**Kick-off: pillar-mounted pneumatic manipulator arm, 100 kg**

Machining and assembly plants keep asking us for a hand-guided arm to load heavy castings without a crane. We'll build 60 a year.

**Work**
- Payload is 100 kg including the gripper. The load's centre may lie 200 mm off the tool axis in any direction, and the tool face must stay level.
- The tool face works from 200 to 1,700 mm above the floor, at 1.0 to 2.5 m from the pillar's centre. Below 700 mm, 2.1 m is enough.
- The working sector is 180°. Parts must also turn about the tool axis.
- A full load rises at 0.4 m/s with no more than 60 N at the hand, and stays where it is left.
- Loss of air or of the load must cause neither a fall nor a jump. Someone standing on the floor must always be able to reach a stop.

**Site**
- Machine shop, two shifts, 5 to 40 °C, with oil mist and chips.
- Dry air at 6.5 bar, up to 650 normal litres a minute. There is no electricity at the stations.
- Floor anchors: four M16 on a 460 mm square.
- An aisle runs behind the pillar. More than 0.5 m from its centre on that side, moving parts must stay above 2.0 m, and nothing may reach beyond 1.2 m.
- Total mass is at most 400 kg.

**Grippers**
- They bolt to ISO 9409-1-50-4-M6, use 100 normal litres a minute at 5 bar, and give an air signal while they hold a part.

**Standards:** EN 14238 and ISO 4414.

**Cost:** €9,000 for material, bought parts and labour. There is no budget for tooling that needs hundreds of pieces to pay back.

**Shop:** we have machining, sheet-metal work, welding, painting and assembly in house, with regular suppliers for castings, forgings, mouldings, gears, heat treatment, grinding and plating.

**Design reasoning**

**1. What the arm has to resist**

The payload weighs 981 N. With its centre 200 mm off the tool axis it adds 196 N m of tilt. At this arm's full reach of 2.89 m, with the centre 200 mm further out, the payload puts 3.0 kN m on the pillar, and I estimate 3.7 kN m with the arm's own weight. The other hard cases are a vented air supply under full load and a part that drops off while the air still pushes up.

**2. A pantograph keeps the balance constant**

- A rope balancer on a jib is cheap, but a rope can't resist 196 N m of tilt.
- A dead counterweight for the payload needs at least 100 × 2.5 / 1.2 = 208 kg at the aisle limit. It is wrong as soon as the part is put down.
- A cylinder acting straight on a hinged arm sees a leverage that changes with the pose, so its pressure would have to follow the pose.

In a pantograph, a roller at the inner corner copies the tool's path at a fixed scale. The roller runs in a level slot on a carriage, and the cylinder lifts the carriage. Moving in or out does no work against gravity, so one air pressure suits one load everywhere.

**3. The ratio is 9**

The payload asks 981 × 9 = 8.8 kN of the carriage. Arm and carriage add about 2.3 kN by estimate, so the cylinder must give about 11.1 kN. A 160 mm bore at 6.5 bar gives 13.1 kN, or 12.7 kN after 3 % seal loss. The next smaller standard bore, 125 mm, gives 8.0 kN and can't lift even the payload's share.

At 12:1 the demand is about 14.7 kN, too much for the 160 mm bore. At 6:1, stroke and slot grow by half for the same working area. At 9:1, a 200 mm stroke gives 1.8 m of lift and 227 mm of slot travel gives 2.04 m of reach.

**4. Arm lengths and the stretched pose**

The boom is 1,710 mm and the forearm 1,980 mm between pins, with short copies of 190 and 220 mm. The shoulder is at 2,940 mm. Link forces climb as the arm straightens, so a buffer under the boom stops it 31° short of straight. There the short links carry 11.1 × 1.82 = 20 kN and the lower link is pushed with 11.1 × 1.21 = 13 kN. The lower link, a 40 × 3 tube 1,520 mm between pins, buckles at about 54 kN.

The boom is a 100 × 50 × 3 hollow section. It is light and takes the air tubes inside. At the inner pivot hole, bending and pull reach about 150 MPa with the welded boss ignored, and 150 × 20 / 11.1 = 270 MPa in the 20 kN jolt of a locking damper, against 355 MPa at yield. Fatigue at the boss's weld isn't worked out yet.

**5. Roller bearings in the pivots**

A load 200 mm to one side puts 196 N m across the wrist pivot. Its two bearings are 25 mm apart between middles, so each takes 7.8 kN. That is the whole static rating of a ball bearing of that size, so the pivots get cylindrical roller bearings: NJ305 at the shoulder and inner boom pivot, NJ205 (about 27 kN static) at the follower, elbow, lower-link and wrist pivots. Lip seals close each boss against mist and chips.

**6. Keeping the tool level**

Two rods of 27 × 2.5 tube form parallelograms from mast to elbow plates to wrist. In the worst pose a load offset inward pushes the fore rod with 1.5 kN, against 7.7 kN for buckling. The tool turns on a 30 mm spigot in two 6006 bearings 46 mm apart. The tilt puts 196 / 0.046 = 4.3 kN on each, against about 8 kN static. The damper's jolt makes this 4.3 × 20 / 11.1 = 7.7 kN, which is too close, so the swivel needs larger bearings.

**7. Mast and carriage**

The mast is two 92 × 46 × 12 channels, 60 mm apart, opening outward. Four needle support rollers NA2205 run inside them on hardened strips, with 0.3 mm of play. In normal lifting each takes 11.1 × 154 / 220 / 2 = 3.9 kN at full reach. If the brake on the mast's axis holds the load, this becomes 7.9 kN, against 20 kN static. Two more of the same roller run in the slots. Bronze wear plates guide the carriage sideways.

A roller presses on its flange 23 mm from the web. Spread at 45° to each side, the force reaches about 2 × 23 = 46 mm of flange. The load held by the damper bends this with 7.9 kN × 23 mm = 180 N m. In 6 mm steel that would be about 660 MPa, far past yield; in 12 mm it is about 165 MPa. The damper's relief limits the jolt of locking to 20 kN, which puts 7.9 × 20 / 11.1 = 14.2 kN on a roller and 296 MPa in the flange, against 335 MPa at yield. The webs take over this bending, so they are as thick.

**8. Holding the load without air**

Trapped air is no brake. If the part falls off, the air expands and throws the arm up. A hydraulic locking damper therefore stands between the channels. It is rated at 20 kN, where its relief opens, and locks both ways above 60 mm/s (0.54 m/s at the tool) or when its pilot air is gone. When the pilot air goes, a blocking valve shuts the cylinder too.

The forearm's control box rides out of reach when the arm is high, so a second stop sits on the fixed pillar at 1,550 mm. A third, not in the model yet, comes with the arm, for the gripper's handle.

**9. Slewing**

An 80 mm spindle turns in two 32016 taper bearings, with 123 mm between their middles. The tilt puts at most 3.7 / 0.123 = 30 kN on each. A hose loop could cover 180° but would flex at every swing, so the air passes through a groove in the spindle, between two O-rings. A friction pad sets the drag and parks the arm.

The pillar is a 152 × 8 tube. Its stress is only 3.7 kN m / 124 cm³ = 30 MPa. Stiffness matters more, since a leaning pillar lets the load drift outward.

**10. Making the reach stay put**

The links' own weight would pull the roller along its slot. About 43 kg of steel, 890 mm behind the shoulder, balances this. Sprung acetal discs on the carriage plates add about 25 N of drag at the tool.

**11. Air lines and controls**

- A balancing valve follows the higher of two set pressures: one for the empty arm, always on, and one for the part.
- The part's pressure comes on only while the gripper signals a part and the selector stands at loaded.
- The main line is 12 mm hose. Three 4 mm tubes and one 6 mm tube run through mast, boom and forearm, past the forearm's bosses in a 7 mm gap.

**12. Making 60 a year**

Castings would suit the housings and bosses, but their patterns don't pay back at this volume. The main pieces are therefore:
- **Sawn and welded:** pillar, mast, boom, forearm, lower link and rods. Bearing and sleeve seats are bored after welding, so weld distortion doesn't reach them.
- **Milled from 100 × 50 bar:** the mast's two channels, since stock channels of this size are thinner.
- **Laser-cut:** flanges, forks, cheeks, short links and carriage plates. The slot tracks are milled and induction-hardened.
- **Turned:** bosses, pins, sleeves, spindle, slew housing and piston.
- **Folded:** the two box covers.
- **Bought:** bearings, rollers, seals, rod ends, valves, fittings, springs and damper.

**13. Assembly and service**

1. Anchor the pillar plumb within 1 mm a metre. Fit the slew unit, pillar stop and spindle flange.
2. Screw the strips into the mast, hoist it by its eye bolt and bolt it down.
3. Pin in the damper, fit the bridge to its rod, then pin in the cylinder.
4. Pass the boom through the mast and pin it. Add links, follower shaft and slot rollers, then close the carriage with its two plates.
5. Add forearm, wrist, levelling rods and counterweight, then the valve boxes and tubes.

Except for the follower shaft, the pivot pins are headed, with a cap and one M8 screw, so these pivots open from the side. Without air, the damper's hand bypass and a bleed valve lower the load.

**14. Check against the brief**

The model doesn't yet include the changes called for below: it still has the weaker disc springs, for instance, and it lacks the gripper-handle stop and the slewing end stops.

- **Payload 100 kg:** to be tested. The lift force suffices, 12.7 kN against about 11.1 kN. The weak spot is the channel flange under a guide roller when the damper holds the load: by calculation it sees 165 MPa, and 296 MPa when the damper locks with a jolt, against 335 MPa at yield. How far the force spreads along the flange is an estimate, and the strip screws' sunk holes, about 10 mm from the rollers' end positions, are left out. The flange must be worked out with them, or the screws moved, before an overload test with strain gauges settles this.
- **200 mm offset, level tool:** pivot bearings and levelling rods hold by calculation, but the swivel's bearings must grow; the other pieces and the level under load are to be tested.
- **Height:** met, 120 to 1,920 mm.
- **Reach:** met, 0.84 to 2.89 m from 700 mm up. The buffer shortens it lower down, to 2.39 m at the bottom.
- **Slew and tool turning:** met, as neither joint has an end stop. The supply hose must drop along the pillar's aisle side, and no stop keeps the arm off it.
- **0.4 m/s:** to be tested. The layout is for 45 × 9 = 405 mm/s, which takes about 350 normal litres a minute into the cylinder. With the gripper's 100 that is 450 of the site's 650; the valves' own bleed, still to be summed, comes on top.
- **60 N:** to be tested. Seals give 0.03 × 11.1 kN / 9 = 37 N and the damper 10 N. That leaves 13 N for rolling friction, starting the load and the balancing valve's droop. A droop of 0.06 bar uses it all up, so the valve must be chosen by its flow curve.
- **Stays where left:** to be tested, with a thin margin. Stretched and low, sag pulls outward with an estimated 30 N against 35 N of friction. Oil mist on the acetal discs can use up that margin, so they need stronger springs, sized from friction measured on oiled plates and the outward pull measured under full load. Moving the load in and out then takes more force.
- **Loss of air or load:** to be tested. The damper is a special order, and grippers must hold without air. The tool can reach 0.54 m/s before the damper locks by speed; how far it jumps until then must be worked out.
- **Stop in reach:** missed as modelled; it takes a stop on the gripper's handle. While the arm is high, the forearm's stop rides up to about 2.25 m, and the pillar's can be over 2 m away. So a latching stop valve for the handle comes with each arm, with a tube to the coupling's tap. Its button sits 150 mm below the tool face. At the top that is 1,920 − 150 = 1,770 mm above the floor, which a small adult at the load still reaches with a raised hand; at the lowest working height it is 200 − 150 = 50 mm. But the arm can sink to 120 mm, where the valve would strike the floor, so the cylinder's lower stop must rise by more than 30 / 9 = 3.3 mm. Every further gripper needs one too, and the arm must not be worked without a gripper.
- **Aisle:** missed. The limits hold only while the arm stays in its sector, which no stop enforces. Buffered end stops must hold slewing to 180°, worked out for a full load swinging at full reach; they also keep the arm off the supply hose. The shoulder limits how hard they may brake: its bearings are 31 mm apart between middles, so 1 kN m puts 1 / 0.031 = 32 kN on each, close to their static rating. The buffers must give way far enough to spare them and still keep the arm out of the aisle. The tail swings at 0.98 m and stays above 2.2 m.
- **Mass:** estimated at 350 kg, to be weighed.
- **Anchors and tool face:** both patterns met. The floor needs a pull test, since one corner anchor may see 3.7 / 0.65 = 5.7 kN, and about 10 kN in the damper's jolt.
- **Gripper air at 5 bar:** to be tested.
- **Mist, chips and temperature:** to be tested. The rolling bearings are sealed or enclosed, but tracks, elbow bushes and rod ends are open and need wipers or covers.
- **Two shifts:** not shown. Fatigue of welds and flanges must be worked out, for a number of lifts that the buyer must give.
- **No electricity:** met, all controls run on air.
- **Standards:** to be assessed.
- **€9,000:** not costed. Stock sections, welded bosses and one roller type in six places serve it. The milled mast channels, which take 89 kg of bar, work against it.

design.py (build123d, millimetres) builds the pieces and their assembly, and ends with product, the parts list, where each made piece names the folder of its shop programs. Its other words: bodies: what moves as one, the first standing still; joins: how the copies of a body hold; joints: a tree, each at 0 in the pose drawn; after: joints that move first; holds_by: the pair that keeps a setting, or hand, or load; stops: copies that meet at the end of a range; loops: pins that close a linkage; cables: drawn only; order: each copy with the way it comes from, and how far; show: about six seconds of the product at work; stands: false if it is held, hung or bolted down; mounted: what a wall, door or bench holds; yearly: how many are made in a year; spec: the ratings, loads, sizes and flows of such a product; drives: what moves each axis; tools: tool points with their payload. Part 1 of 4:

FILE: design.py
"""Pillar-mounted pneumatic pantograph balancer for 100 kg."""
from math import cos, pi, radians, sin, sqrt, tan

from build123d import *


# ---- Axes and pose
SHOULDER_Z = 2940
BOOM, FOREARM, RATIO = 1710, 1980, 9
CRANK, SHORT_LINK = BOOM / RATIO, FOREARM / RATIO
LOWER_LINK = BOOM - CRANK
BOOM_DIP, FOREARM_LEAN = 24.6, 4.2
LEVEL_UP, LEVEL_OUT = 110, 120  # offsets of the two levelling rods
STROKE = 200
PAYLOAD, AIR_BAR = 100, 6.5

# ---- Threads and fits
PITCH = {4: 0.7, 5: 0.8, 6: 1, 8: 1.25, 10: 1.5, 12: 1.75, 14: 2, 16: 2, 20: 2.5}
CORE = {4: 3.3, 5: 4.2, 6: 5, 8: 6.8, 10: 8.5, 12: 10.2, 14: 12, 16: 14, 20: 17.5}
CLEAR = {4: 4.5, 5: 5.5, 6: 6.6, 8: 9, 10: 11, 12: 13.5, 14: 15.5, 16: 17.5}
G18, G14, G38, G12 = 9.73, 13.16, 16.66, 20.96  # ISO 228 pipe threads G1/8, G1/4, G3/8, G1/2
PITCH |= {G18: 0.907, G14: 1.337, G38: 1.337, G12: 1.814}
CORE |= {G14: 11.8, G38: 15.5, G12: 19}
SINK = 2.24  # ISO 10642 head diameter over thread diameter
EDGE, LEAD = 0.5, 1  # edge break, lead-in chamfer
SLIP, RUN, PRESS = 0.03, 0.06, 0.06  # off the shaft for slip and running fits, on it for press fits
CLOSE_IN = 0.05  # a bush closes by this much as it is pressed in, so its bore is turned over size
N7, K7 = 0.03, 0.01  # off the bore of a roller bearing's and of a ball bearing's seat, whose load goes round
G6 = 0.01  # off a shaft that slides into its ball bearings
DRAW = 0.8  # a clamping pin ends this far short of its stack
FLOAT = 0.2  # end play of what swings on a bush
FORK_PLAY = 0.5  # a side, between a welded fork and what goes into it

# ---- Base and pillar
BASE, BASE_T, ANCHOR_SQUARE, ANCHOR, ANCHOR_H = 540, 15, 460, 16, 45
BASE_TURN, BASE_CORNER, ANCHOR_HOLE = 45, 8, 20
DRAIN = 40
STRUT_W, STRUT_T, STRUT_SLOPE, STRUT_FOOT = 70, 12, 60, 278
PILLAR_D, PILLAR_WALL = 152, 8
FLANGE_Z, FLANGE_D, FLANGE_T, FLANGE_PCD, FLANGE_BOLTS, FLANGE_BOLT = 1820, 220, 16, 190, 6, 12
PILLAR_SOCKET, REGISTER_D, REGISTER_H, REGISTER_PLAY = 3, 136, 6, 0.3
PILLAR_STOP_Z, PILLAR_STOP, PILLAR_STOP_PORT, STOP_BAR_L, STOP_BAR_HOLES = 1550, (56, 96, 40), 17, 90, (-36, 36)
PILLAR_L = FLANGE_Z - FLANGE_T + PILLAR_SOCKET - BASE_T

# ---- Slew unit; heights count from the pillar flange
HOUSING_D, HOUSING_H, INLET_Z, INLET_TURN = 142, 162, 85, 15
TAPER = (80, 125, 29)  # tapered roller bearing 32016
CUP_W, LOWER_SEAT, UPPER_SEAT, RELIEF_D, RELIEF_H = 22, 24, 118, 112, 10
SEAL = (100, 130, 12)  # radial shaft seal DIN 3760
UNION_BORE, UNION_SPAN, UNION_CORD, UNION_GROOVE, UNION_GROOVE_W = 80.3, 30, 3.5, 86, 4.5
AIR_GROOVE_D, AIR_GROOVE_W, AIR_HOLE, PORT_DEPTH, SPOT_D, SPOT_DEPTH = 72, 12, 10, 14, 30, 2
RAMP_H, RAMP_L = 1.5, 4  # 20 degree lead-ins on both edges of the air groove, which pass through an O-ring
STOP_PORTS, STOP_PORT_DEPTH, FITTING_L = [(49, 36), (-30, 54)], 12, 26  # seats on the far side: from the inlet to the pillar's stop valve, and back to the union
NIPPLE, NIPPLE_TURN, NIPPLE_SPOT = 6, 90, 12
NIPPLE_Z = (LOWER_SEAT + RELIEF_H / 2, UPPER_SEAT - RELIEF_H / 2)
LOCKNUT_THREAD, LOCKNUT_PITCH, LOCKNUT_D, LOCKNUT_FACE, LOCKNUT_H = 75, 2, 98, 88, 13  # KM15, whose thread passes clear through the O-rings
SPINDLE_TAIL, SPINDLE_RELIEF, SPINDLE_LEAD = 16, 4, 3
SPINDLE_TOP, NOSE_D, SPINDLE_PCD, SPINDLE_SCREWS, SPINDLE_SCREW, SPINDLE_TAP = 164, 25, 58, 8, 10, 19
SPINDLE_END, SPINDLE_STEP = LOWER_SEAT - TAPER[2] - SPINDLE_TAIL, LOWER_SEAT - TAPER[2] + LEAD + SPINDLE_RELIEF
TABLE, TABLE_T, TABLE_CORNER, TABLE_BOLT, TABLE_SQUARE = 190, 20, 25, 16, 144
TABLE_CBORE, TABLE_CBORE_H = 18, 11
NOSE_TOP = SPINDLE_TOP + 2 * TABLE_T + 1
AIR_BORE_H = NOSE_TOP - INLET_Z + AIR_HOLE / 2 + 2
LEVER_R, LEVER_L, LEVER_OPEN, LEVER_OUT, VALVE_END = 116, 85, 10, 22, 164
VALVE_BALL, VALVE_STEM = 18, 8
BRAKE_BAR, BRAKE_L, BRAKE_GAP, BRAKE_SCREW, BRAKE_SCREW_L = 40, 44, 3, 12, 40  # drags with 17 N m, and parks with 70 N m when screwed home
BRAKE_PAD_D, BRAKE_PAD_T, BRAKE_SPRING_T, BRAKE_BORE, BRAKE_BORE_H = 20, 12, 4, 20.5, 16

# ---- Mast
TABLE_Z = FLANGE_Z + SPINDLE_TOP
MAST_Z, MAST_L = TABLE_Z + 2 * TABLE_T, 1134
CHANNEL_W, CHANNEL_H, CHANNEL_T, MAST_GAP = 92, 46, 12, 60
MAST_OUT = MAST_GAP / 2 + CHANNEL_H
HEAD_T, HEAD_PROUD, EYE_THREAD, EYE_OUT, EYE_IN = 20, 12, 12, 54, 30  # eye bolt DIN 580 M12
BACK_Z, BACK_L, BACK_T, BACK_X, CHECK_Z, CHECK_STEM = 2235, 500, 8, -31, 2262, 8
STRIP_Z, STRIP_L, STRIP_W, STRIP_T = 2490, 500, 25, 7.85  # ground to suit the channel, for 0.3 of roller play
CHANNEL_ROOT = 6  # the milled inside corner radius, which is not drawn
STRIP_Y = CHANNEL_T + CHANNEL_ROOT + EDGE
TIP_CUT = 2.3  # milled off the flange tips after welding, where the wear plates run
STRIP_SCREW, STRIP_SUNK, STRIP_EDGE, STRIP_HOLES = 5, 3, 5, (30, 250, 470)
CYLINDER_X, FOOT_PIN_Z, FOOT_PIN, BRACKET_R = 160, 2034, 20, 22
HEEL_X, HEEL_TOP, HEEL_BACK, HEEL_SLOPE = 14, 76, 46, 64
DAMPER_PIN_Z, DAMPER_D, DAMPER_FROM, DAMPER_TO, DAMPER_ROD = 2130, 50, 30, 370, 20  # on the mast's axis; the body's heights count from its pin
DAMPER_EYE_D, DAMPER_EYE_W, DAMPER_BALL_D, DAMPER_BALL_W, DAMPER_STUD = 52, 13, 29, 16, 74
LOCK_X, LOCK_Z, LOCK_H = 54, 40, 44  # the damper's valve block
BYPASS_Y, BYPASS_STEM, BYPASS_D, BYPASS_H = 105, 10, 40, 18  # the bypass's star knob stands out beyond the far channel and the cylinder
ROCKER_D, ROCKER_H, ROCKER_R, ROCKER_BORE = 36, 10, 27, 22  # spherical washer and seat DIN 6319 for M20

# ---- Carriage; heights count from the slot
PLATE_BACK, PLATE_FRONT, PLATE_H, PLATE_T, PLATE_CUT, PLATE_CORNER = -42, 376, 310, 15, 90, 4
SLOT_FROM, SLOT_TO, SLOT_H, SLOT_CORNER = 56, 345, 52.4, 6
ROLLER = (25, 52, 18)
ROLLER_SPAN = 220
STUD_HEAD_D, STUD_HEAD_T = 38, 3
WEAR_T, WEAR_W, WEAR_H, SIDE_PLAY = 5, 80, 270, 0.3
CARRIAGE_IN = MAST_OUT - TIP_CUT + SIDE_PLAY + WEAR_T
ROLLER_Y = CARRIAGE_IN - WEAR_T - ROLLER[2]
SOCKET_D, SOCKET_PLAY, SOCKET_H, PLATE_SCREW, PLATE_TAP = ROLLER[0], 0.1, 6, 10, 20
CROSS_Z, CROSS_D, CROSS_FLAT, CROSS_FLAT_L = -130, 50, 18, 44
BRIDGE_Z, BRIDGE_X, BRIDGE_T = -80, 83, 25
BRIDGE_FROM, BRIDGE_TO, TONGUE_TIP, TONGUE_W, TONGUE_CORNER = 50, 120, -20, 46, 8
DOWEL_X, DOWEL_D, DOWEL_L, DOWEL_IN = (61, 109), 12, 24, 8
DISC_D, DISC_T, DISC_PLAY, HUB_D, HUB_NOSE = 74, 8, 0.5, 42, 36
DRAG_WIRE, DRAG_COIL, DRAG_TURNS, DRAG_FREE = 5, 48, 4, 45  # 450 N on each guide disc, which together drag with 25 N at the tool
SLOT_PAD_H, SLOT_PAD_T = 40, 5

# ---- Cylinder
CAP_Z, CAP, CAP_T, CAP_CORNER, BARREL_L, BARREL_D, TIE_SQUARE, TIE_D = 2060, 185, 32, 20, 338, 170, 144, 12
BORE, SPIGOT_H, SPIGOT_PLAY, CAP_CORD, CAP_GROOVE, CAP_GROOVE_W, CAP_GROOVE_Z = 160, 10, 0.1, 3, 155.2, 4, 2.5
LUG_W, LUG_IN, LUG_OUT, LUG_H, LUG_CORNER = 48, 30.5, 50, 50, 12
PORT_AT = (55, -30)
VENT_AT, TIE_THREAD, TIE_OUT, TIE_IN = (55, 30), 32, 18, 28
PISTON_D, PISTON_H, NUT_ROOM_D, NUT_ROOM_H = 159, 70, 50, 34
LIP_ROOT, LIP_Z, LIP_W, BAND_ROOT, BAND_Z, BAND_W = 148, 10, 8, 157, 42, 15
PAD_D, PAD_BORE, PAD_T, PAD_SUNK = 80, 56, 12, 4
DIMPLE_D, DIMPLE_AT = 20, (0, (PAD_D + PAD_BORE) / 4)  # lets the air under the seated buffer ring
ROD_D, ROD_THREAD, ROD_SEAT_D, ROD_SEAT_L, ROD_STUD, ROD_RELIEF_D, ROD_RELIEF_W = 40, 20, 24, 30, 32, 16.4, 5
ROD_CORD, ROD_GROOVE_W, ROD_FLATS, ROD_FLAT_L = 2.5, 3.15, 36, 14
ROD_TOP = 70  # the stud that passes through the cross pin
GLAND_D, ROD_BUSH_D, ROD_BUSH_L, ROD_BUSH_PRESS, GLAND_BORE, WIPER_D, WIPER_H = 84, 46, 50, 0.08, 42, 50, 7
PISTON_Z = CAP_Z + CAP_T + SPIGOT_H + PAD_T - PAD_SUNK
TOP_CAP_Z = CAP_Z + CAP_T + BARREL_L
GLAND_H = TOP_CAP_Z - (PISTON_Z + PISTON_H + PAD_T - PAD_SUNK + STROKE)
ROD_Z = PISTON_Z + PISTON_H - PAD_SUNK

# ---- Arm
BOOM_H, BOOM_W, TUBE_WALL, TUBE_CORNER, BOOM_TAIL, BOOM_END = 100, 50, 3, 6, 945, 1545
FORK_T, BOOM_FORK_W, BOOM_FORK_L = 8, 66, 255
HOSE_IN, HOSE_HOLE, GROMMET_BORE = -75, 28, 22
STOP_PAD, STOP_PAD_T, BUFFER_D, BUFFER_H, BUFFER_STUD = 40, 10, 30, 15, 8  # keeps the pantograph off its dead centre
WEIGHT_AT, WEIGHT_L, WEIGHT_H, WEIGHT_T, WEIGHT_CORNER, WEIGHT_SPAN, WEIGHT_BOLT = -890, 150, 330, 40, 25, 140, 16  # a little heavy for the empty arm, against its sag under load
WEIGHT_CBORE, WEIGHT_CBORE_H, WEIGHT_PIN, WEIGHT_PIN_L, WEIGHT_PLAY = 26, 18, 20, 80, 0.5
WEIGHT_DRAW = 2  # the fillers are thinner than the boom, so that the screws clamp the slabs on it
FOREARM_H, FOREARM_W, FOREARM_PAST = 80, 40, 20
FOREARM_SHORT = 6  # the tube ends above the wrist pin, so that its corners stay 25 clear of the wrist plate
LINK_D, LINK_FORK_W, LINK_FORK_L, LINK_END_T, LINK_END_IN, LINK_VENT = 40, 52, 225, 8, 6, 10
SHORT_W, SHORT_T = 50, 12
MAIN_BEARING, PIVOT_BEARING = (25, 62, 17), (25, 52, 15)  # cylindrical roller bearings NJ305 and NJ205, ribs outward
MAIN_SEAL, PIVOT_SEAL = (50, 62, 5), (42, 52, 4)  # lip seals outside the bearings, which are greased for life
BOOM_BOSS_D, FOREARM_BOSS_D, EYE_D, EYE_FLAT, BOSS_PLAY = 72, 60, 76, 31, 0.4  # the tubes pass the forearm's bosses in a gap of 7
CLIP_T, CLIP_W, CLIP_GROOVE_W, CLIP_GROOVE_H = 2, 5, 2.15, 1.5  # DIN 472
WASHER_D, WASHER_RELIEF, WASHER_PROUD, SPACER_BORE, SPACER_RIM, SPACER_PLAY = 32, 0.5, 0.5, 25.2, 4, 0.6
WIDE_STACK, NARROW_STACK = MAST_GAP - 2 * FORK_PLAY, BOOM_W - 2 * FORK_PLAY  # over a pivot's two washers
WIDE_BOSS, NARROW_BOSS = WIDE_STACK - 2 * WASHER_PROUD, NARROW_STACK - 2 * WASHER_PROUD
PIN_D, PIN_HEAD, SMALL_HEAD, PIN_HEAD_T, PIN_CAP_T, PIN_SCREW, PIN_TAP = 25, 36, 28, 4, 6, 8, 18
ELBOW_T, ELBOW_IN, ELBOW_CORNER = 6, 35, 14
ELBOW_OUTLINE = [(-27, -42), (140, -42), (140, 10), (15, 138), (-27, 138)]
SLEEVE_D, SLEEVE_L, MAST_SLEEVE_L = 30, 9.5, 13.5  # pressed through a fork until they meet the washers, whatever the welded gap
ELBOW_BUSH_D, ELBOW_FLANGE_D, BUSH_FLANGE_T = 35, 43, 1.5
LEVEL_D, LEVEL_WALL = 27, 2.5
ROD_END, ROD_END_D, ROD_END_W, BALL_D, BALL_W, ROD_END_L = 16, 42, 15, 28.5, 21, 66  # ISO 12240-4 series K
PLUG_AT, PLUG_HEAD, PLUG_L, PLUG_PLAY, ROD_SPACER_D = 42, 12, 30, 0.2, 22
CHEEK_L, CHEEK_UP, CHEEK_DOWN, CHEEK_CORNER = 200, 36, 46, 10
DOUBLER_L, DOUBLER_H, DOUBLER_T = 172, 56, 5
WRIST_W, WRIST_T, WRIST_CUT, TOOL_X = 150, 25, 35, LEVEL_OUT / 2
SWIVEL_D, SWIVEL_DOWN = 64, 44
SWIVEL_BEARING, SWIVEL_UP, SWIVEL_SHOULDER = (30, 55, 13), 15, 49
SWIVEL_FLANGE_D, SWIVEL_FLANGE_T, SWIVEL_PCD, SWIVEL_SCREW, SWIVEL_TAP = 102, 8, 85, 8, 16
SWIVEL_POCKET, SWIVEL_NUT_ROOM, SWIVEL_SPACER_D = 22, 48, 36  # the pocket ends 3 above the washer's tabs
SWIVEL_PITCH, SWIVEL_NUT_D, SWIVEL_NUT_H, SWIVEL_TAB_T, SWIVEL_TAB_W = 1.5, 45, 7, 1.25, 5  # locknut KM6 and tab washer MB6
SWIVEL_NUT_FACE, SWIVEL_TABS, SWIVEL_TAB_D, SWIVEL_TAB_DISH = 38, 13, 49, 25
KEYWAY_W, KEYWAY_DEPTH, SWIVEL_RELIEF = 6, 2.5, 3
TOOL_D, TOOL_T, TOOL_DROP, NECK_D = 70, 12, 62, 38
TOOL_PCD, TOOL_SCREW, TOOL_PILOT, TOOL_PILOT_H, TOOL_PIN = 50, 6, 31.5, 6, 6  # ISO 9409-1-50-4-M6
NECK_TOP, SWIVEL_TOP = TOOL_DROP - SWIVEL_DOWN, TOOL_DROP + SWIVEL_UP
TOOL_L, SWIVEL_RELIEF_Z = SWIVEL_TOP + 11, SWIVEL_TOP - SWIVEL_RELIEF / 2

# ---- Valve box and control box, each as seen from its cover
VALVE_BOX, VALVE_BOX_X, VALVE_BOX_Z = (180, 216), 168, 2063
CONTROL_BOX, CONTROL_AT = (280, 160), 1705
BOX_PLATE_T, BOX_DEPTH, COVER_T, COVER_R, COVER_GAP = 6, 70, 1.5, 1.5, 0.5
TAB_H, TAB_SCREW, TAB_TAP, TAB_X = 50, 8, 14, (15, 45)
POST_D, BOX_SCREW, POST_TAP = 12, 5, 12
KNOB_Z = BOX_DEPTH + 4
VALVE_POSTS, CONTROL_POSTS = [(77, 92), (-77, -92)], [(-122, 0), (122, 0)]
BALANCER_AT, BLEED_AT, RESET_AT = (-48, -35), (4, -78), (66, -78)
NO_LOAD_AT, SHUTTLE_AT, DELAY_AT, SEQUENCE_AT = (-62, 82), (-20, 90), (16, 90), (52, 90)
REGULATOR_AT, LOAD_VALVE_AT, STOP_AT, CONTROL_HOSE_AT = (-42, -52), (15, -52), (75, -52), (-80, 0)
RELEASE_AT, SELECTOR_AT, COUPLING_AT = (-42, 52), (15, 52), (75, 52)
BAR, BAR_L, BAR_X, BAR_HOLES = 20, 60, (-110, 110), (-22, 22)  # the bars leave a finger's room between box and levelling rod
CONTROL_SCREWS = [(x, y) for x in BAR_X for y in BAR_HOLES]
BALANCER_FEET, SMALL_FEET, VALVE_FEET = [(-20, -20), (20, 20)], [(-8, 0), (8, 0)], [(-11, -11), (11, 11)]
LOW_PORT, MAIN_PORT, HIGH_PORT, STUB, PORT_SPACE = 12, 30, 32, 10, 9  # heights of the push-in ports, their length and their distance from a valve's middle
BALANCER, BLOCK_W, BLOCK_H, HAND_VALVE, SMALL_VALVE = 56, 24, 42, 34, 30  # bodies of the valves
TEE_L, TEE_BRANCH, TEE_PILOT, TEE_TOOL, BLEED_X, GAUGE_X = 46, 20, 16, 32, -24, 22
BOX_HOSES, HOSE_SLOT, KNOB_HOLE, BUTTON_HOLE, BLEED_HOLE = (BALANCER_AT[1], 28), 24, 32, 42, 12
MAIN_HOSE, TOOL_HOSE, PILOT_TUBE, BUTTON_STROKE, SELECTOR_TURN = 12, 6, 4, 5, 90
LEFT_LOW, LOW, RIGHT_LOW, LEFT_HIGH, HIGH, RIGHT_HIGH = [(x, z) for z in (LOW_PORT, HIGH_PORT) for x in (-PORT_SPACE, 0, PORT_SPACE)]
PORTS = {
    "no-load": {"in": LOW, "out": HIGH},
    "shuttle": {"empty": LEFT_HIGH, "loaded": RIGHT_HIGH, "out": LOW},
    "sequence": {"in": HIGH, "out": LOW},
    "reset": {"in": LEFT_LOW, "out": RIGHT_LOW},
    "delay": {"in": LOW, "out": HIGH},
    "regulator": {"in": RIGHT_HIGH, "through": LEFT_LOW, "out": LEFT_HIGH},
    "load": {"in": RIGHT_HIGH, "pilot": RIGHT_LOW, "out": LEFT_HIGH},
    "stop": {"in": RIGHT_LOW, "out": RIGHT_HIGH, "tap": LEFT_LOW},
    "selector": {"gripped": RIGHT_LOW, "loaded": LEFT_LOW, "release": LEFT_HIGH},
    "coupling": {"air": RIGHT_HIGH, "gripped": LEFT_LOW, "release": LEFT_HIGH, "stop": RIGHT_LOW},
}
PORTS["release"] = PORTS["delay"]
SMALL_VALVES, MAST_VALVES = ("shuttle", "sequence", "delay", "release"), ("no-load", "shuttle", "sequence", "reset", "delay")

# ---- Frames: X along the link, Z toward the near side
UP, DOWN, NEAR, FAR, OUT, IN = (0, 0, 1), (0, 0, -1), (0, -1, 0), (0, 1, 0), (1, 0, 0), (-1, 0, 0)
ON, UNDER = (Align.CENTER, Align.CENTER, Align.MIN), (Align.CENTER, Align.CENTER, Align.MAX)
FLIP = Rot(180, 0, 0)


def link_frame(origin, degrees=0):
    return Plane(origin, x_dir=(cos(radians(degrees)), 0, sin(radians(degrees))), z_dir=NEAR).location


def spot(frame, x=0, y=0, z=0):
    return tuple((frame * Pos(x, y, z)).position)


def way(frame, x=0, y=0, z=0):
    return tuple((Vector(spot(frame, x, y, z)) - frame.position).normalized())


def facing(origin, direction):
    return Plane(origin, z_dir=direction).location


def both(frame, z):
    """The near and the far place of a pair, each with its Z pointing outward."""
    return [frame * Pos(0, 0, z), frame * FLIP * Pos(0, 0, z)]


def square(side):
    return [(x * side / 2, y * side / 2) for x, y in ((-1, -1), (1, -1), (1, 1), (-1, 1))]


def circle(diameter, count, start=0):
    return [(diameter / 2 * cos(radians(start + 360 * k / count)), diameter / 2 * sin(radians(start + 360 * k / count))) for k in range(count)]


def shifted(at, points):
    return [(at[0] + x, at[1] + y) for x, y in points]


HANG = -90 - FOREARM_LEAN
BOOM_F = link_frame((0, 0, SHOULDER_Z), -BOOM_DIP)
FOREARM_F = link_frame(spot(BOOM_F, BOOM), HANG)
SHORT_F = link_frame(spot(BOOM_F, CRANK), HANG)
LOWER_F = link_frame(spot(SHORT_F, SHORT_LINK), -BOOM_DIP)
ELBOW_F = link_frame(spot(FOREARM_F))
WRIST_F = link_frame(spot(FOREARM_F, FOREARM))
UPPER_ROD_F = link_frame((0, 0, SHOULDER_Z + LEVEL_UP), -BOOM_DIP)
FORE_ROD_F = link_frame(spot(ELBOW_F, LEVEL_OUT), HANG)
ROLLER_X, _, SLOT_Z = spot(LOWER_F)
CARRIAGE_F = link_frame((0, 0, SLOT_Z))
SLEW_F = Pos(0, 0, FLANGE_Z) * Rot(0, 0, INLET_TURN)
WRIST_PLATE_F = Pos(spot(WRIST_F, TOOL_X, -CHEEK_DOWN - WRIST_T))
TOOL_F = WRIST_PLATE_F * Pos(0, 0, -TOOL_DROP)
VALVE_BOX_F = Plane((VALVE_BOX_X, TABLE / 2 + BOX_PLATE_T, VALVE_BOX_Z), x_dir=IN, z_dir=FAR).location
CONTROL_BOX_F = FOREARM_F * Pos(CONTROL_AT, 0, -FOREARM_W / 2 - BAR - BOX_PLATE_T) * FLIP
PILLAR_STOP_F = SLEW_F * Plane((0, PILLAR_D / 2 + BAR, PILLAR_STOP_Z - FLANGE_Z), x_dir=IN, z_dir=FAR).location

# ---- Sizes that follow from the linkage
ROD_L = SLOT_Z + CROSS_Z - CROSS_FLAT - ROCKER_H - ROD_Z
SLOT_PADS_AT = [(SLOT_FROM + SLOT_PAD_T / 2, 0), (SLOT_TO - SLOT_PAD_T / 2, 0)]
TRAVEL = [round(x + side * (SLOT_PAD_T + ROLLER[1]) / 2 - ROLLER_X, 1) for (x, _), side in zip(SLOT_PADS_AT, (1, -1))]
STOP_X = CRANK + sqrt(SHORT_LINK**2 - (BOOM_H / 2 + STOP_PAD_T + BUFFER_H + EYE_D / 2) ** 2)
DOWELS_AT = [(x, BRIDGE_Z) for x in DOWEL_X]
STUDS_AT = [(0, ROLLER_SPAN / 2), (0, -ROLLER_SPAN / 2)]
SOCKETS_AT = [*STUDS_AT, (CYLINDER_X, CROSS_Z)]
PLATE_SCREWS_AT = [*SOCKETS_AT, (BRIDGE_X, BRIDGE_Z)]
SHORT_OUT = WIDE_STACK / 2 + SHORT_T
SLOT_ROLLER_Y = CARRIAGE_IN + EDGE
FORK_OUT, WEB_OUT, ELBOW_OUT = BOOM_W / 2 + FORK_T, MAST_GAP / 2 + CHANNEL_T, ELBOW_IN + ELBOW_T
WIDE_SLEEVES, NARROW_SLEEVES = WIDE_STACK / 2 + MAST_SLEEVE_L, NARROW_STACK / 2 + SLEEVE_L
LINK_END = LOWER_LINK - LINK_FORK_L + LINK_END_IN
STRUT_L = (STRUT_FOOT - PILLAR_D / 2) / cos(radians(STRUT_SLOPE))
TAB_SCREWS_AT = [(VALVE_BOX_X - x, MAST_Z - TABLE_T / 2 - VALVE_BOX_Z) for x in TAB_X]
VALVE_SCREWS_AT = [*shifted(BALANCER_AT, BALANCER_FEET), *[foot for at in (NO_LOAD_AT, RESET_AT) for foot in shifted(at, VALVE_FEET)],
                   *[foot for at in (SHUTTLE_AT, DELAY_AT, SEQUENCE_AT, BLEED_AT) for foot in shifted(at, SMALL_FEET)], *VALVE_POSTS]
CONTROL_SINKS_AT = [*[foot for at in (REGULATOR_AT, LOAD_VALVE_AT, STOP_AT, SELECTOR_AT, COUPLING_AT) for foot in shifted(at, VALVE_FEET)],
                    *shifted(RELEASE_AT, SMALL_FEET), *CONTROL_POSTS]
BLEED_KNOB_AT, GAUGE_AT = shifted(BLEED_AT, [(BLEED_X, 0), (GAUGE_X, 0)])
TEE_AT = (BALANCER_AT[0] + BALANCER / 2, BALANCER_AT[1])
VALVE_WINDOWS = [(BLEED_KNOB_AT, KNOB_HOLE), (GAUGE_AT, BUTTON_HOLE), (RESET_AT, KNOB_HOLE), (NO_LOAD_AT, KNOB_HOLE)]
CONTROL_WINDOWS = [(REGULATOR_AT, KNOB_HOLE), (LOAD_VALVE_AT, BUTTON_HOLE), (STOP_AT, BUTTON_HOLE), (SELECTOR_AT, BUTTON_HOLE), (COUPLING_AT, KNOB_HOLE)]


# ---- Sketches and holes that many pieces share
def half_section(*corners):
    """Half the section of a round piece from its corners (diameter, z) or (diameter, z, chamfer)."""
    with BuildSketch(Plane.XZ) as section:
        Polygon(*[(corner[0] / 2, corner[1]) for corner in corners], align=None)
        for d, z, size in (corner for corner in corners if len(corner) == 3):
            chamfer(section.vertices().sort_by_distance((d / 2, z, 0))[0], size)
    return section.sketch


def ring_section(bore, d, length, edge=EDGE):
    return half_section((bore, 0, edge), (d, 0, edge), (d, length, edge), (bore, length, edge))


def tube_section(width, height, x):
    """A rectangular hollow section to EN 10219 across X."""
    with BuildSketch(Plane.YZ.offset(x)) as section:
        RectangleRounded(width, height, TUBE_CORNER)
        RectangleRounded(width - 2 * TUBE_WALL, height - 2 * TUBE_WALL, TUBE_CORNER - TUBE_WALL, mode=Mode.SUBTRACT)
    return section.sketch


def bored(d, depth):
    Cylinder(d / 2, depth, align=UNDER, mode=Mode.SUBTRACT)


def drilled(d, depth):
    bored(d, depth)
    with Locations((0, 0, -depth)):
        Cone(0, d / 2, d / 2 / tan(radians(59)), align=UNDER, mode=Mode.SUBTRACT)


def tapped(d, depth):
    bored(d, depth)
    drilled(CORE[d], depth + 2 * PITCH[d])


def countersunk(d, depth):
    bored(CLEAR[d], depth)
    Cone(0, SINK * d / 2, SINK * d / 2, align=UNDER, mode=Mode.SUBTRACT)


def stub(at, direction, d, length=STUB):
    """A push-in fitting on a valve."""
    with Locations(facing(at, direction)):
        Cylinder(d / 2, length, align=ON)


def hexagon(flats, z=0):
    with BuildSketch(Plane.XY.offset(z)) as sketch:
        RegularPolygon(flats / 2, 6, major_radius=False)
    return sketch.sketch


# ---- Base and pillar
def make_base_plate():
    with BuildPart() as plate:
        with BuildSketch():
            RectangleRounded(BASE, BASE, BASE_CORNER)
            Circle(DRAIN / 2, mode=Mode.SUBTRACT)
            with Locations(*square(ANCHOR_SQUARE)):
                Circle(ANCHOR_HOLE / 2, mode=Mode.SUBTRACT)
        extrude(amount=BASE_T)
    return plate.part


def make_strut():
    """A flat bar, mitred to the base plate at X = 0 and to the pillar at its other end."""
    slope = tan(radians(STRUT_SLOPE))
    with BuildPart() as strut:
        with BuildSketch():
            Polygon((0, 0), (STRUT_L, 0), (STRUT_L - STRUT_W * slope, STRUT_W), (STRUT_W / slope, STRUT_W), align=None)
        extrude(amount=STRUT_T / 2, both=True)
    return strut.part


def make_tube(d, wall, length):
    with BuildPart() as tube:
        with BuildSketch():
            Circle(d / 2)
            Circle(d / 2 - wall, mode=Mode.SUBTRACT)
        extrude(amount=length)
    return tube.part


def make_pillar():
    return make_tube(PILLAR_D, PILLAR_WALL, PILLAR_L)


def make_pillar_flange():
    socket = PILLAR_D + BOSS_PLAY
    with BuildPart() as flange:
        revolve(half_section((REGISTER_D, 0, LEAD), (REGISTER_D, PILLAR_SOCKET - FLANGE_T), (socket, PILLAR_SOCKET - FLANGE_T), (socket, -FLANGE_T, EDGE),
                             (FLANGE_D, -FLANGE_T, LEAD), (FLANGE_D, 0, LEAD)))
        with Locations(*circle(FLANGE_PCD, FLANGE_BOLTS)):
            bored(CLEAR[FLANGE_BOLT], FLANGE_T)
    return flange.part


# ---- Slew unit
def make_slew_housing():
    seat, spigot, seal_z = TAPER[1] - N7, REGISTER_D - REGISTER_PLAY, HOUSING_H - SEAL[2]
    with BuildPart() as housing:
        revolve(half_section((seat, -REGISTER_H, LEAD), (spigot, -REGISTER_H, LEAD), (spigot, 0), (FLANGE_D, 0, LEAD), (FLANGE_D, FLANGE_T, LEAD), (HOUSING_D, FLANGE_T, 2),
                             (HOUSING_D, HOUSING_H, LEAD), (SEAL[1], HOUSING_H, LEAD), (SEAL[1], seal_z), (seat, seal_z, EDGE), (seat, UPPER_SEAT), (RELIEF_D, UPPER_SEAT),
                             (RELIEF_D, UPPER_SEAT - RELIEF_H), (UNION_BORE, UPPER_SEAT - RELIEF_H, LEAD), (UNION_BORE, LOWER_SEAT + RELIEF_H, LEAD),
                             (RELIEF_D, LOWER_SEAT + RELIEF_H), (RELIEF_D, LOWER_SEAT), (seat, LOWER_SEAT)))
        with Locations((0, 0, INLET_Z - UNION_SPAN / 2), (0, 0, INLET_Z + UNION_SPAN / 2)):
            Cylinder(UNION_GROOVE / 2, UNION_GROOVE_W, mode=Mode.SUBTRACT)
        with Locations(*[(x, y, FLANGE_T) for x, y in circle(FLANGE_PCD, FLANGE_BOLTS)]):
            bored(CLEAR[FLANGE_BOLT], FLANGE_T)
        with Locations(facing((HOUSING_D / 2, 0, INLET_Z), OUT)):  # G1/2 air inlet
            bored(SPOT_D, SPOT_DEPTH)
            tapped(G12, SPOT_DEPTH + PORT_DEPTH)
        for x, y in STOP_PORTS:  # G3/8 ports; the first one's passage meets the inlet, the second one's the union
            with Locations(facing((x, HOUSING_D / 2, INLET_Z), FAR)):
                bored(SPOT_D, HOUSING_D / 2 - y)
            with Locations(facing((x, y, INLET_Z), FAR)):
                tapped(G38, STOP_PORT_DEPTH)
                drilled(AIR_HOLE, y)
        with Locations(*[Rot(0, 0, NIPPLE_TURN) * facing((HOUSING_D / 2, 0, z), OUT) for z in NIPPLE_Z]):
            bored(NIPPLE_SPOT, LEAD)
            bored(NIPPLE, LEAD + 1.5 * NIPPLE)
            bored(CORE[NIPPLE], (HOUSING_D - RELIEF_D) / 2 + LEAD)
    return housing.part


AIR_RAMPS = [(TAPER[0] - 2 * sunk, INLET_Z + side * (AIR_GROOVE_W / 2 + run)) for side, sunk, run in ((-1, 0, RAMP_L), (-1, RAMP_H, 0), (1, RAMP_H, 0), (1, 0, RAMP_L))]


def make_spindle():
    d, head = TAPER[0], UPPER_SEAT + TAPER[2]
    with BuildPart() as spindle:
        revolve(half_section((0, SPINDLE_END), (LOCKNUT_THREAD, SPINDLE_END, 1.5), (LOCKNUT_THREAD, SPINDLE_STEP), (d - 2 * RAMP_H, SPINDLE_STEP),
                             (d, SPINDLE_STEP + SPINDLE_LEAD), (d, head), (SEAL[0], head, LEAD), (SEAL[0], SPINDLE_TOP, EDGE), (NOSE_D - RUN, SPINDLE_TOP),
                             (NOSE_D - RUN, NOSE_TOP, LEAD), (0, NOSE_TOP)))
        with BuildSketch(Plane.XZ):  # thread relief and air groove
            with Locations((LOCKNUT_THREAD / 2, SPINDLE_STEP - SPINDLE_RELIEF / 2)):
                Rectangle(1.5 * LOCKNUT_PITCH, SPINDLE_RELIEF)
            with Locations((d / 2, INLET_Z)):
                Rectangle(d - AIR_GROOVE_D, AIR_GROOVE_W)
        revolve(mode=Mode.SUBTRACT)
        revolve(half_section(*AIR_RAMPS), mode=Mode.SUBTRACT)
        with Locations((0, 0, NOSE_TOP)):  # G3/8 air outlet
            bored(G38, PORT_DEPTH)
            drilled(CORE[G38], AIR_BORE_H)
        with Locations(facing((d / 2, 0, INLET_Z), OUT)):
            bored(AIR_HOLE, d / 2)
        with Locations(*[(x, y, SPINDLE_TOP) for x, y in circle(SPINDLE_PCD, SPINDLE_SCREWS)]):
            tapped(SPINDLE_SCREW, SPINDLE_TAP)
    return spindle.part


def table_sketch():
    with BuildSketch() as sketch:
        RectangleRounded(TABLE, TABLE, TABLE_CORNER)
        Circle(NOSE_D / 2, mode=Mode.SUBTRACT)
        with Locations(*square(TABLE_SQUARE)):
            Circle(CLEAR[TABLE_BOLT] / 2, mode=Mode.SUBTRACT)
    return sketch.sketch


def make_spindle_flange():
    with BuildPart() as flange:
        extrude(table_sketch(), TABLE_T)
        with Locations(*[(x, y, TABLE_T) for x, y in circle(SPINDLE_PCD, SPINDLE_SCREWS)]):
            CounterBoreHole(CLEAR[SPINDLE_SCREW] / 2, TABLE_CBORE / 2, TABLE_CBORE_H)
    return flange.part


def make_brake_block():
    """Welded under the spindle flange; Z = 0 faces the slew housing."""
    with BuildPart() as block:
        Box(BRAKE_BAR, BRAKE_BAR, BRAKE_L, align=ON)
        Hole(BRAKE_SCREW / 2)
        with Locations(FLIP):
            bored(BRAKE_BORE, BRAKE_BORE_H)
    return block.part


# ---- Mast
def make_mast_foot():
    with BuildPart() as foot:
        extrude(table_sketch(), TABLE_T)
        with Locations(*[facing((x, TABLE / 2, TABLE_T / 2), FAR) for x in TAB_X]):
            tapped(TAB_SCREW, TAB_TAP)
    return foot.part


def make_mast_channel():
    with BuildPart() as channel:
        with BuildSketch():
            Rectangle(CHANNEL_W, CHANNEL_H, align=(Align.CENTER, Align.MIN))
            with Locations((0, CHANNEL_T)):
                Rectangle(CHANNEL_W - 2 * CHANNEL_T, CHANNEL_H, align=(Align.CENTER, Align.MIN), mode=Mode.SUBTRACT)
        extrude(amount=MAST_L)
        with Locations((0, CHANNEL_H, STRIP_Z - MAST_Z)):
            Box(CHANNEL_W, 2 * TIP_CUT, STRIP_L, align=ON, mode=Mode.SUBTRACT)
        for z, d in MAST_PINS:
            with Locations(facing((0, CHANNEL_T, z - MAST_Z), FAR)):
                bored(d, CHANNEL_T)
        with Locations(*[at * Pos(0, 0, STRIP_SUNK) for at in STRIP_SCREWS_AT]):
            bored(SINK * STRIP_SCREW + 2 * EDGE, STRIP_SUNK)
        with Locations(*STRIP_SCREWS_AT):
            countersunk(STRIP_SCREW, CHANNEL_T)
    return channel.part


MAST_PINS = [(SHOULDER_Z, SLEEVE_D), (SHOULDER_Z + LEVEL_UP, ROD_END), (DAMPER_PIN_Z, FOOT_PIN)]
STRIP_SCREWS_AT = [facing((side * (CHANNEL_W / 2 - STRIP_SUNK), STRIP_Y + STRIP_EDGE, STRIP_Z - MAST_Z + z), (side, 0, 0)) for side in (1, -1) for z in STRIP_HOLES]


def make_mast_head():
    with BuildPart() as head:
        Box(CHANNEL_W, MAST_GAP, HEAD_T, align=UNDER)
        bored(EYE_THREAD, HEAD_T)
    return head.part


def make_mast_back():
    with BuildPart() as back:
        Box(BACK_T, MAST_GAP, BACK_L, align=(Align.MAX, Align.CENTER, Align.MIN))
        with Locations(facing((0, 0, CHECK_Z - BACK_Z), OUT)):
            bored(CHECK_STEM, BACK_T)
    return back.part


def make_cylinder_bracket():
    """Its origin lies on the slew axis, on top of the mast foot."""
    pin, step = FOOT_PIN_Z - MAST_Z, TABLE / 2 + 2
    with BuildPart() as bracket:
        with BuildSketch():
            with BuildLine():
                Polyline((CYLINDER_X, pin + BRACKET_R), (HEEL_SLOPE, pin + BRACKET_R), (HEEL_BACK, HEEL_TOP), (HEEL_X, HEEL_TOP), (HEEL_X, 0), (step, 0),
                         (step + 2 * (BRACKET_R - pin), pin - BRACKET_R), (CYLINDER_X, pin - BRACKET_R))
                ThreePointArc((CYLINDER_X, pin - BRACKET_R), (CYLINDER_X + BRACKET_R, pin), (CYLINDER_X, pin + BRACKET_R))
            make_face()
            with Locations((CYLINDER_X, pin)):
                Circle(FOOT_PIN / 2, mode=Mode.SUBTRACT)
        extrude(amount=MAST_GAP)
    return bracket.part


def make_guide_strip():
    """The roller runs on the top face, beside the row of screws."""
    with BuildPart() as strip:
        Box(STRIP_L, STRIP_W, STRIP_T, align=Align.MIN)
        with Locations(*[(x, STRIP_EDGE, STRIP_T) for x in STRIP_HOLES]):
            bored(STRIP_SCREW, STRIP_T)
    return strip.part


# ---- Carriage
def make_carriage_plate(side):
    """The inner face lies at Z = 0; side is 1 for the near plate and -1 for the far one."""
    top = PLATE_H / 2
    with BuildPart() as plate:
        with BuildSketch() as outline:
            Polygon((PLATE_BACK, -top), (PLATE_FRONT - PLATE_CUT, -top), (PLATE_FRONT, PLATE_CUT - top), (PLATE_FRONT, top - PLATE_CUT),
                    (PLATE_FRONT - PLATE_CUT, top), (PLATE_BACK, top), align=None)
            fillet(outline.vertices(), PLATE_CORNER)
            with Locations(((SLOT_FROM + SLOT_TO) / 2, 0)):
                RectangleRounded(SLOT_TO - SLOT_FROM, SLOT_H, SLOT_CORNER, mode=Mode.SUBTRACT)
        extrude(amount=PLATE_T)
        with Locations(*[(x, y, PLATE_T) for x, y in PLATE_SCREWS_AT]):
            countersunk(PLATE_SCREW, PLATE_T)
        with Locations(*[facing(at, DOWN) for at in SOCKETS_AT]):
            bored(SOCKET_D + SOCKET_PLAY, SOCKET_H)
        fillet(plate.edges().filter_by_position(Axis.Z, SOCKET_H - 0.01, SOCKET_H + 0.01).filter_by(GeomType.CIRCLE).group_by(SortBy.RADIUS)[-1], EDGE)
        with Locations(*[facing(at, DOWN) for at in DOWELS_AT]):
            drilled(DOWEL_D + SOCKET_PLAY, DOWEL_IN + 1.5)
        if side < 0:
            mirror(about=Plane.XZ, mode=Mode.REPLACE)
    return plate.part


def make_near_carriage_plate():
    return make_carriage_plate(1)


def make_far_carriage_plate():
    return make_carriage_plate(-1)


def make_wear_plate():
    with BuildPart() as plate:
        with BuildSketch():
            RectangleRounded(WEAR_W, WEAR_H, PLATE_CORNER)
            with Locations(*STUDS_AT):
                Circle((SOCKET_D + BOSS_PLAY) / 2, mode=Mode.SUBTRACT)
        extrude(amount=WEAR_T)
    return plate.part


STUD_L = CARRIAGE_IN + SOCKET_H - EDGE - ROLLER_Y


def make_roller_stud():
    """Clamps the roller's inner ring on the wear plate; the outer ring floats between its head and the bronze."""
    d = SOCKET_D - SLIP
    with BuildPart() as stud:
        revolve(half_section((0, -STUD_HEAD_T), (STUD_HEAD_D, -STUD_HEAD_T, EDGE), (STUD_HEAD_D, 0), (d, 0), (d, STUD_L, EDGE), (0, STUD_L)))
        with Locations((0, 0, STUD_L)):
            tapped(PLATE_SCREW, PLATE_TAP)
    return stud.part


def make_ring(bore, d, length, edge=EDGE):
    with BuildPart() as ring:
        revolve(ring_section(bore, d, length, edge))
    return ring.part


CROSS_END = CARRIAGE_IN + SOCKET_H - EDGE


def make_cross_pin():
    """The spherical washers on its two flats share one centre, about which the piston rod lines itself up."""
    d = SOCKET_D - SLIP
    with BuildPart() as pin:
        revolve(half_section((0, -CROSS_END), (d, -CROSS_END, EDGE), (d, -CARRIAGE_IN), (CROSS_D, -CARRIAGE_IN, LEAD), (CROSS_D, CARRIAGE_IN, LEAD),
                             (d, CARRIAGE_IN), (d, CROSS_END, EDGE), (0, CROSS_END)))
        with Locations(*both(Location(), CROSS_END)):
            tapped(PLATE_SCREW, PLATE_TAP)
        with Locations(*[(0, side * (CROSS_FLAT + CROSS_D / 2), 0) for side in (1, -1)]):
            Box(CROSS_D, CROSS_D, CROSS_FLAT_L, mode=Mode.SUBTRACT)
        with Locations(facing((0, -CROSS_FLAT, 0), NEAR)):
            bored(ROCKER_BORE, CROSS_D)
    return pin.part


def make_bridge():
    """Ties the carriage plates together, and its tongue takes the damper's rod."""
    with BuildPart() as bridge:
        with BuildSketch() as outline:
            with Locations((BRIDGE_FROM, 0)):
                Rectangle(BRIDGE_TO - BRIDGE_FROM, 2 * CARRIAGE_IN, align=(Align.MIN, Align.CENTER))
                Rectangle(BRIDGE_FROM - TONGUE_TIP, TONGUE_W, align=(Align.MAX, Align.CENTER))
            fillet(outline.vertices().filter_by_position(Axis.Y, -TONGUE_W, TONGUE_W), TONGUE_CORNER)
            Circle(ROCKER_BORE / 2, mode=Mode.SUBTRACT)
        extrude(amount=BRIDGE_T)
        for side in (1, -1):
            with Locations(facing((BRIDGE_X, side * CARRIAGE_IN, BRIDGE_T / 2), (0, side, 0))):
                tapped(PLATE_SCREW, PLATE_TAP)
            with Locations(*[facing((x, side * CARRIAGE_IN, BRIDGE_T / 2), (0, side, 0)) for x in DOWEL_X]):
                drilled(DOWEL_D, DOWEL_L - DOWEL_IN + LEAD)
    return bridge.part


FOLLOWER_END = SLOT_ROLLER_Y + ROLLER[2] - DRAW


def make_follower_shaft():
    d = PIN_D - SLIP
    with BuildPart() as shaft:
        revolve(half_section((0, -FOLLOWER_END), (d, -FOLLOWER_END, LEAD), (d, FOLLOWER_END, LEAD), (0, FOLLOWER_END)))
        with Locations(*both(Location(), FOLLOWER_END)):
            tapped(PIN_SCREW, PIN_TAP)
    return shaft.part


def make_disc_hub():
    """Its shoulder backs the guide disc, and its nose guides the slot roller; Z = 0 bears on the short link."""
    shoulder, nose = CARRIAGE_IN - DISC_T - DISC_PLAY - SHORT_OUT, SLOT_ROLLER_Y - SHORT_OUT
    with BuildPart() as hub:
        revolve(half_section((PIN_D + 0.1, 0, EDGE), (HUB_D, 0, EDGE), (HUB_D, shoulder), (HUB_NOSE, shoulder), (HUB_NOSE, nose, EDGE), (PIN_D + 0.1, nose, EDGE)))
    return hub.part


def make_guide_disc():
    """Slides on its hub, and a spring presses it on the carriage plate."""
    return make_ring(HUB_NOSE + 0.3, DISC_D, DISC_T)


# ---- Cylinder
def cap_sketch():
    with BuildSketch() as sketch:
        RectangleRounded(CAP, CAP, CAP_CORNER)
    return sketch.sketch


def spigot_section():
    """The spigot that enters the barrel, under Z = 0, with its O-ring groove."""
    d, groove = BORE - SPIGOT_PLAY, -CAP_GROOVE_Z - CAP_GROOVE_W
    return half_section((0, 0), (0, -SPIGOT_H), (d, -SPIGOT_H, LEAD), (d, groove), (CAP_GROOVE, groove), (CAP_GROOVE, -CAP_GROOVE_Z), (d, -CAP_GROOVE_Z), (d, 0))


def make_bottom_cap():
    """Drawn with its clevis up."""
    with BuildPart() as cap:
        extrude(cap_sketch(), CAP_T)
        revolve(spigot_section())
        with Locations(*[(0, side * (LUG_IN + LUG_OUT) / 2, CAP_T) for side in (1, -1)]):
            Box(LUG_W, LUG_OUT - LUG_IN, LUG_H, align=ON)
        fillet(cap.edges().filter_by(Axis.Y).group_by(Axis.Z)[-1], LUG_CORNER)
        with Locations(facing((0, LUG_OUT, CAP_T + CAP_Z - FOOT_PIN_Z), FAR)):
            bored(FOOT_PIN, 2 * LUG_OUT)
        with Locations(*[(x, y, CAP_T) for x, y in square(TIE_SQUARE)]):
            bored(CLEAR[TIE_D], CAP_T)
        with Locations((PORT_AT[0], -PORT_AT[1], CAP_T)):  # G3/8 port
            bored(G38, PORT_DEPTH)
            bored(CORE[G38], CAP_T + SPIGOT_H)
        with Locations(facing((*DIMPLE_AT, -SPIGOT_H), DOWN)):
            drilled(DIMPLE_D, LEAD)
    return cap.part

def make_top_cap():
    with BuildPart() as cap:
        extrude(cap_sketch(), CAP_T)
        revolve(spigot_section())
        revolve(half_section((0, 0), (0, -GLAND_H), (GLAND_D, -GLAND_H, LEAD), (GLAND_D, 0)))
        revolve(half_section((0, -GLAND_H), (ROD_BUSH_D + 2 * LEAD, -GLAND_H), (ROD_BUSH_D, LEAD - GLAND_H), (ROD_BUSH_D, ROD_BUSH_L - GLAND_H), (GLAND_BORE, ROD_BUSH_L - GLAND_H),
                             (GLAND_BORE, CAP_T - WIPER_H), (WIPER_D, CAP_T - WIPER_H), (WIPER_D, CAP_T - EDGE), (WIPER_D + 2 * EDGE, CAP_T), (0, CAP_T)), mode=Mode.SUBTRACT)
        with Locations(*[(x, y, CAP_T) for x, y in square(TIE_SQUARE)]):
            bored(TIE_D, CAP_T)
        with Locations((*VENT_AT, CAP_T)):  # G1/4 vent
            bored(G14, PORT_DEPTH)
            bored(CORE[G14], CAP_T + SPIGOT_H)
    return cap.part


def make_barrel():
    with BuildPart() as barrel:
        revolve(half_section((BORE, 0, LEAD), (BARREL_D, 0), (BARREL_D, BARREL_L), (BORE, BARREL_L, LEAD)))
    return barrel.part


TIE_L = TIE_OUT + CAP_T + BARREL_L + TIE_IN


def make_tie_rod():
    with BuildPart() as rod:
        revolve(half_section((0, 0), (TIE_D, 0, 1.2), (TIE_D, TIE_L, 1.2), (0, TIE_L)))
    return rod.part


def make_piston():
    top = PISTON_H - PAD_SUNK
    with BuildPart() as piston:
        revolve(half_section((PAD_D, 0, EDGE), (PISTON_D, 0, LEAD), (PISTON_D, PISTON_H, LEAD), (PAD_D, PISTON_H, EDGE), (PAD_D, top), (ROD_SEAT_D, top, LEAD),
                             (ROD_SEAT_D, NUT_ROOM_H), (NUT_ROOM_D, NUT_ROOM_H), (NUT_ROOM_D, PAD_SUNK), (PAD_D, PAD_SUNK)))
        for root, z, width in ((LIP_ROOT, LIP_Z, LIP_W), (BAND_ROOT, BAND_Z, BAND_W)):
            revolve(half_section((root, z), (BORE, z), (BORE, z + width), (root, z + width)), mode=Mode.SUBTRACT)
    return piston.part


def make_piston_rod():
    d, seat, low, top = ROD_D - RUN, ROD_SEAT_D - SLIP, -ROD_SEAT_L - ROD_STUD, ROD_L + ROD_TOP
    with BuildPart() as rod:
        revolve(half_section((0, low), (ROD_THREAD, low, 1.7), (ROD_THREAD, -ROD_SEAT_L), (seat, -ROD_SEAT_L, LEAD), (seat, 0), (d, 0, LEAD), (d, ROD_L, LEAD),
                             (ROD_THREAD, ROD_L), (ROD_THREAD, top, 1.7), (0, top)))
        for root, z, width in ((ROD_RELIEF_D, -ROD_SEAT_L - ROD_RELIEF_W, ROD_RELIEF_W), (ROD_RELIEF_D, ROD_L, ROD_RELIEF_W),
                               (ROD_SEAT_D - 1.6 * ROD_CORD, -(ROD_SEAT_L + ROD_GROOVE_W) / 2, ROD_GROOVE_W)):
            revolve(half_section((root, z), (ROD_D, z), (ROD_D, z + width), (root, z + width)), mode=Mode.SUBTRACT)
        with Locations(*[(0, side * (ROD_FLATS + ROD_D) / 2, ROD_L - 3) for side in (1, -1)]):
            Box(ROD_D, ROD_D, ROD_FLAT_L, align=UNDER, mode=Mode.SUBTRACT)
    return rod.part


def make_rod_bush():
    """The bore leaves room for closing in and for the chrome on the rod."""
    return make_ring(ROD_D + ROD_BUSH_PRESS, ROD_BUSH_D + ROD_BUSH_PRESS, ROD_BUSH_L, 0.7)


# ---- Boom, links and forearm
def make_boom():
    with BuildPart() as boom:
        extrude(tube_section(BOOM_H, BOOM_W, -BOOM_TAIL), BOOM_TAIL + BOOM_END)
        with Locations((0, 0), (CRANK, 0)):
            Hole((BOOM_BOSS_D + BOSS_PLAY) / 2)
        with Locations((WEIGHT_AT, 0)):
            Hole((WEIGHT_PIN + WEIGHT_PLAY) / 2)
        with Locations(facing((HOSE_IN, -BOOM_H / 2, 0), NEAR)):
            bored(HOSE_HOLE, TUBE_WALL)
    return boom.part


def make_tail_cap():
    with BuildPart() as cap:
        with BuildSketch():
            RectangleRounded(BOOM_H - TUBE_WALL, BOOM_W - TUBE_WALL, TUBE_CORNER - TUBE_WALL / 2)
        extrude(amount=TUBE_WALL)
    return cap.part


def make_stop_pad():
    with BuildPart() as pad:
        Box(STOP_PAD, STOP_PAD, STOP_PAD_T, align=ON)
        Hole(BUFFER_STUD / 2)
    return pad.part


def boss_section(d, length, bearing, seal):
    """One bore for both bearings and their seals; each bearing stops on a circlip."""
    seat, end, root = bearing[1] - N7, length / 2, bearing[1] + 2 * CLIP_GROOVE_H
    outer = end - seal[2] - bearing[2]
    inner = outer - CLIP_GROOVE_W
    return half_section((seat, -end, EDGE), (d, -end, EDGE), (d, end, EDGE), (seat, end, EDGE), (seat, outer), (root, outer), (root, inner), (seat, inner),
                        (seat, -inner), (root, -inner), (root, -outer), (seat, -outer))


def make_boom_boss():
    with BuildPart() as boss:
        revolve(boss_section(BOOM_BOSS_D, WIDE_BOSS, MAIN_BEARING, MAIN_SEAL))
    return boss.part


def make_forearm_boss():
    with BuildPart() as boss:
        revolve(boss_section(FOREARM_BOSS_D, NARROW_BOSS, PIVOT_BEARING, PIVOT_SEAL))
    return boss.part


def make_link_eye():
    with BuildPart() as eye:
        revolve(boss_section(EYE_D, WIDE_BOSS, PIVOT_BEARING, PIVOT_SEAL))
        with Locations((EYE_FLAT, 0)):
            Box(EYE_D, EYE_D, EYE_D, align=(Align.MIN, Align.CENTER, Align.CENTER), mode=Mode.SUBTRACT)
    return eye.part


def make_fork_plate(length, width):
    with BuildPart() as plate:
        with BuildSketch() as outline:
            Circle(width / 2)
            Rectangle(length, width, align=(Align.MAX, Align.CENTER))
            fillet(outline.vertices().group_by(Axis.X)[0], PLATE_CORNER)
            Circle(SLEEVE_D / 2, mode=Mode.SUBTRACT)
        extrude(amount=FORK_T)
    return plate.part


def make_boom_fork():
    return make_fork_plate(BOOM_FORK_L, BOOM_FORK_W)


def make_link_fork():
    return make_fork_plate(LINK_FORK_L, LINK_FORK_W)


def make_lower_link():
    return make_tube(LINK_D, TUBE_WALL, LINK_END - EYE_FLAT)


def make_link_end():
    with BuildPart() as end:
        with BuildSketch():
            Rectangle(BOOM_W, BOOM_W)
            Circle(LINK_VENT / 2, mode=Mode.SUBTRACT)
        extrude(amount=LINK_END_T)
    return end.part


def make_short_link():
    with BuildPart() as link:
        with BuildSketch():
            with Locations((SHORT_LINK / 2, 0)):
                SlotCenterToCenter(SHORT_LINK, SHORT_W)
            with Locations((0, 0), (SHORT_LINK, 0)):
                Circle(PIN_D / 2, mode=Mode.SUBTRACT)
        extrude(amount=SHORT_T)
    return link.part


FOREARM_PINS = (0, SHORT_LINK, FOREARM)


def make_forearm():
    with BuildPart() as forearm:
        extrude(tube_section(FOREARM_H, FOREARM_W, -FOREARM_PAST), FOREARM_PAST + FOREARM - FOREARM_SHORT)
        with Locations(*[(x, 0) for x in FOREARM_PINS]):
            Hole((FOREARM_BOSS_D + BOSS_PLAY) / 2)
        with Locations(facing((CONTROL_AT + CONTROL_HOSE_AT[0], 0, -FOREARM_W / 2), DOWN)):
            bored(HOSE_HOLE, TUBE_WALL)
    return forearm.part


def make_box_bar(length=BAR_L, holes=BAR_HOLES):
    """Z = 0 carries the control plate."""
    with BuildPart() as bar:
        Box(BAR, length, BAR, align=UNDER)
        with Locations(*[(0, y) for y in holes]):
            tapped(BOX_SCREW, POST_TAP)
    return bar.part


def make_stop_bar():
    """A longer box bar, welded upright on the pillar for its stop valve."""
    return make_box_bar(STOP_BAR_L, STOP_BAR_HOLES)
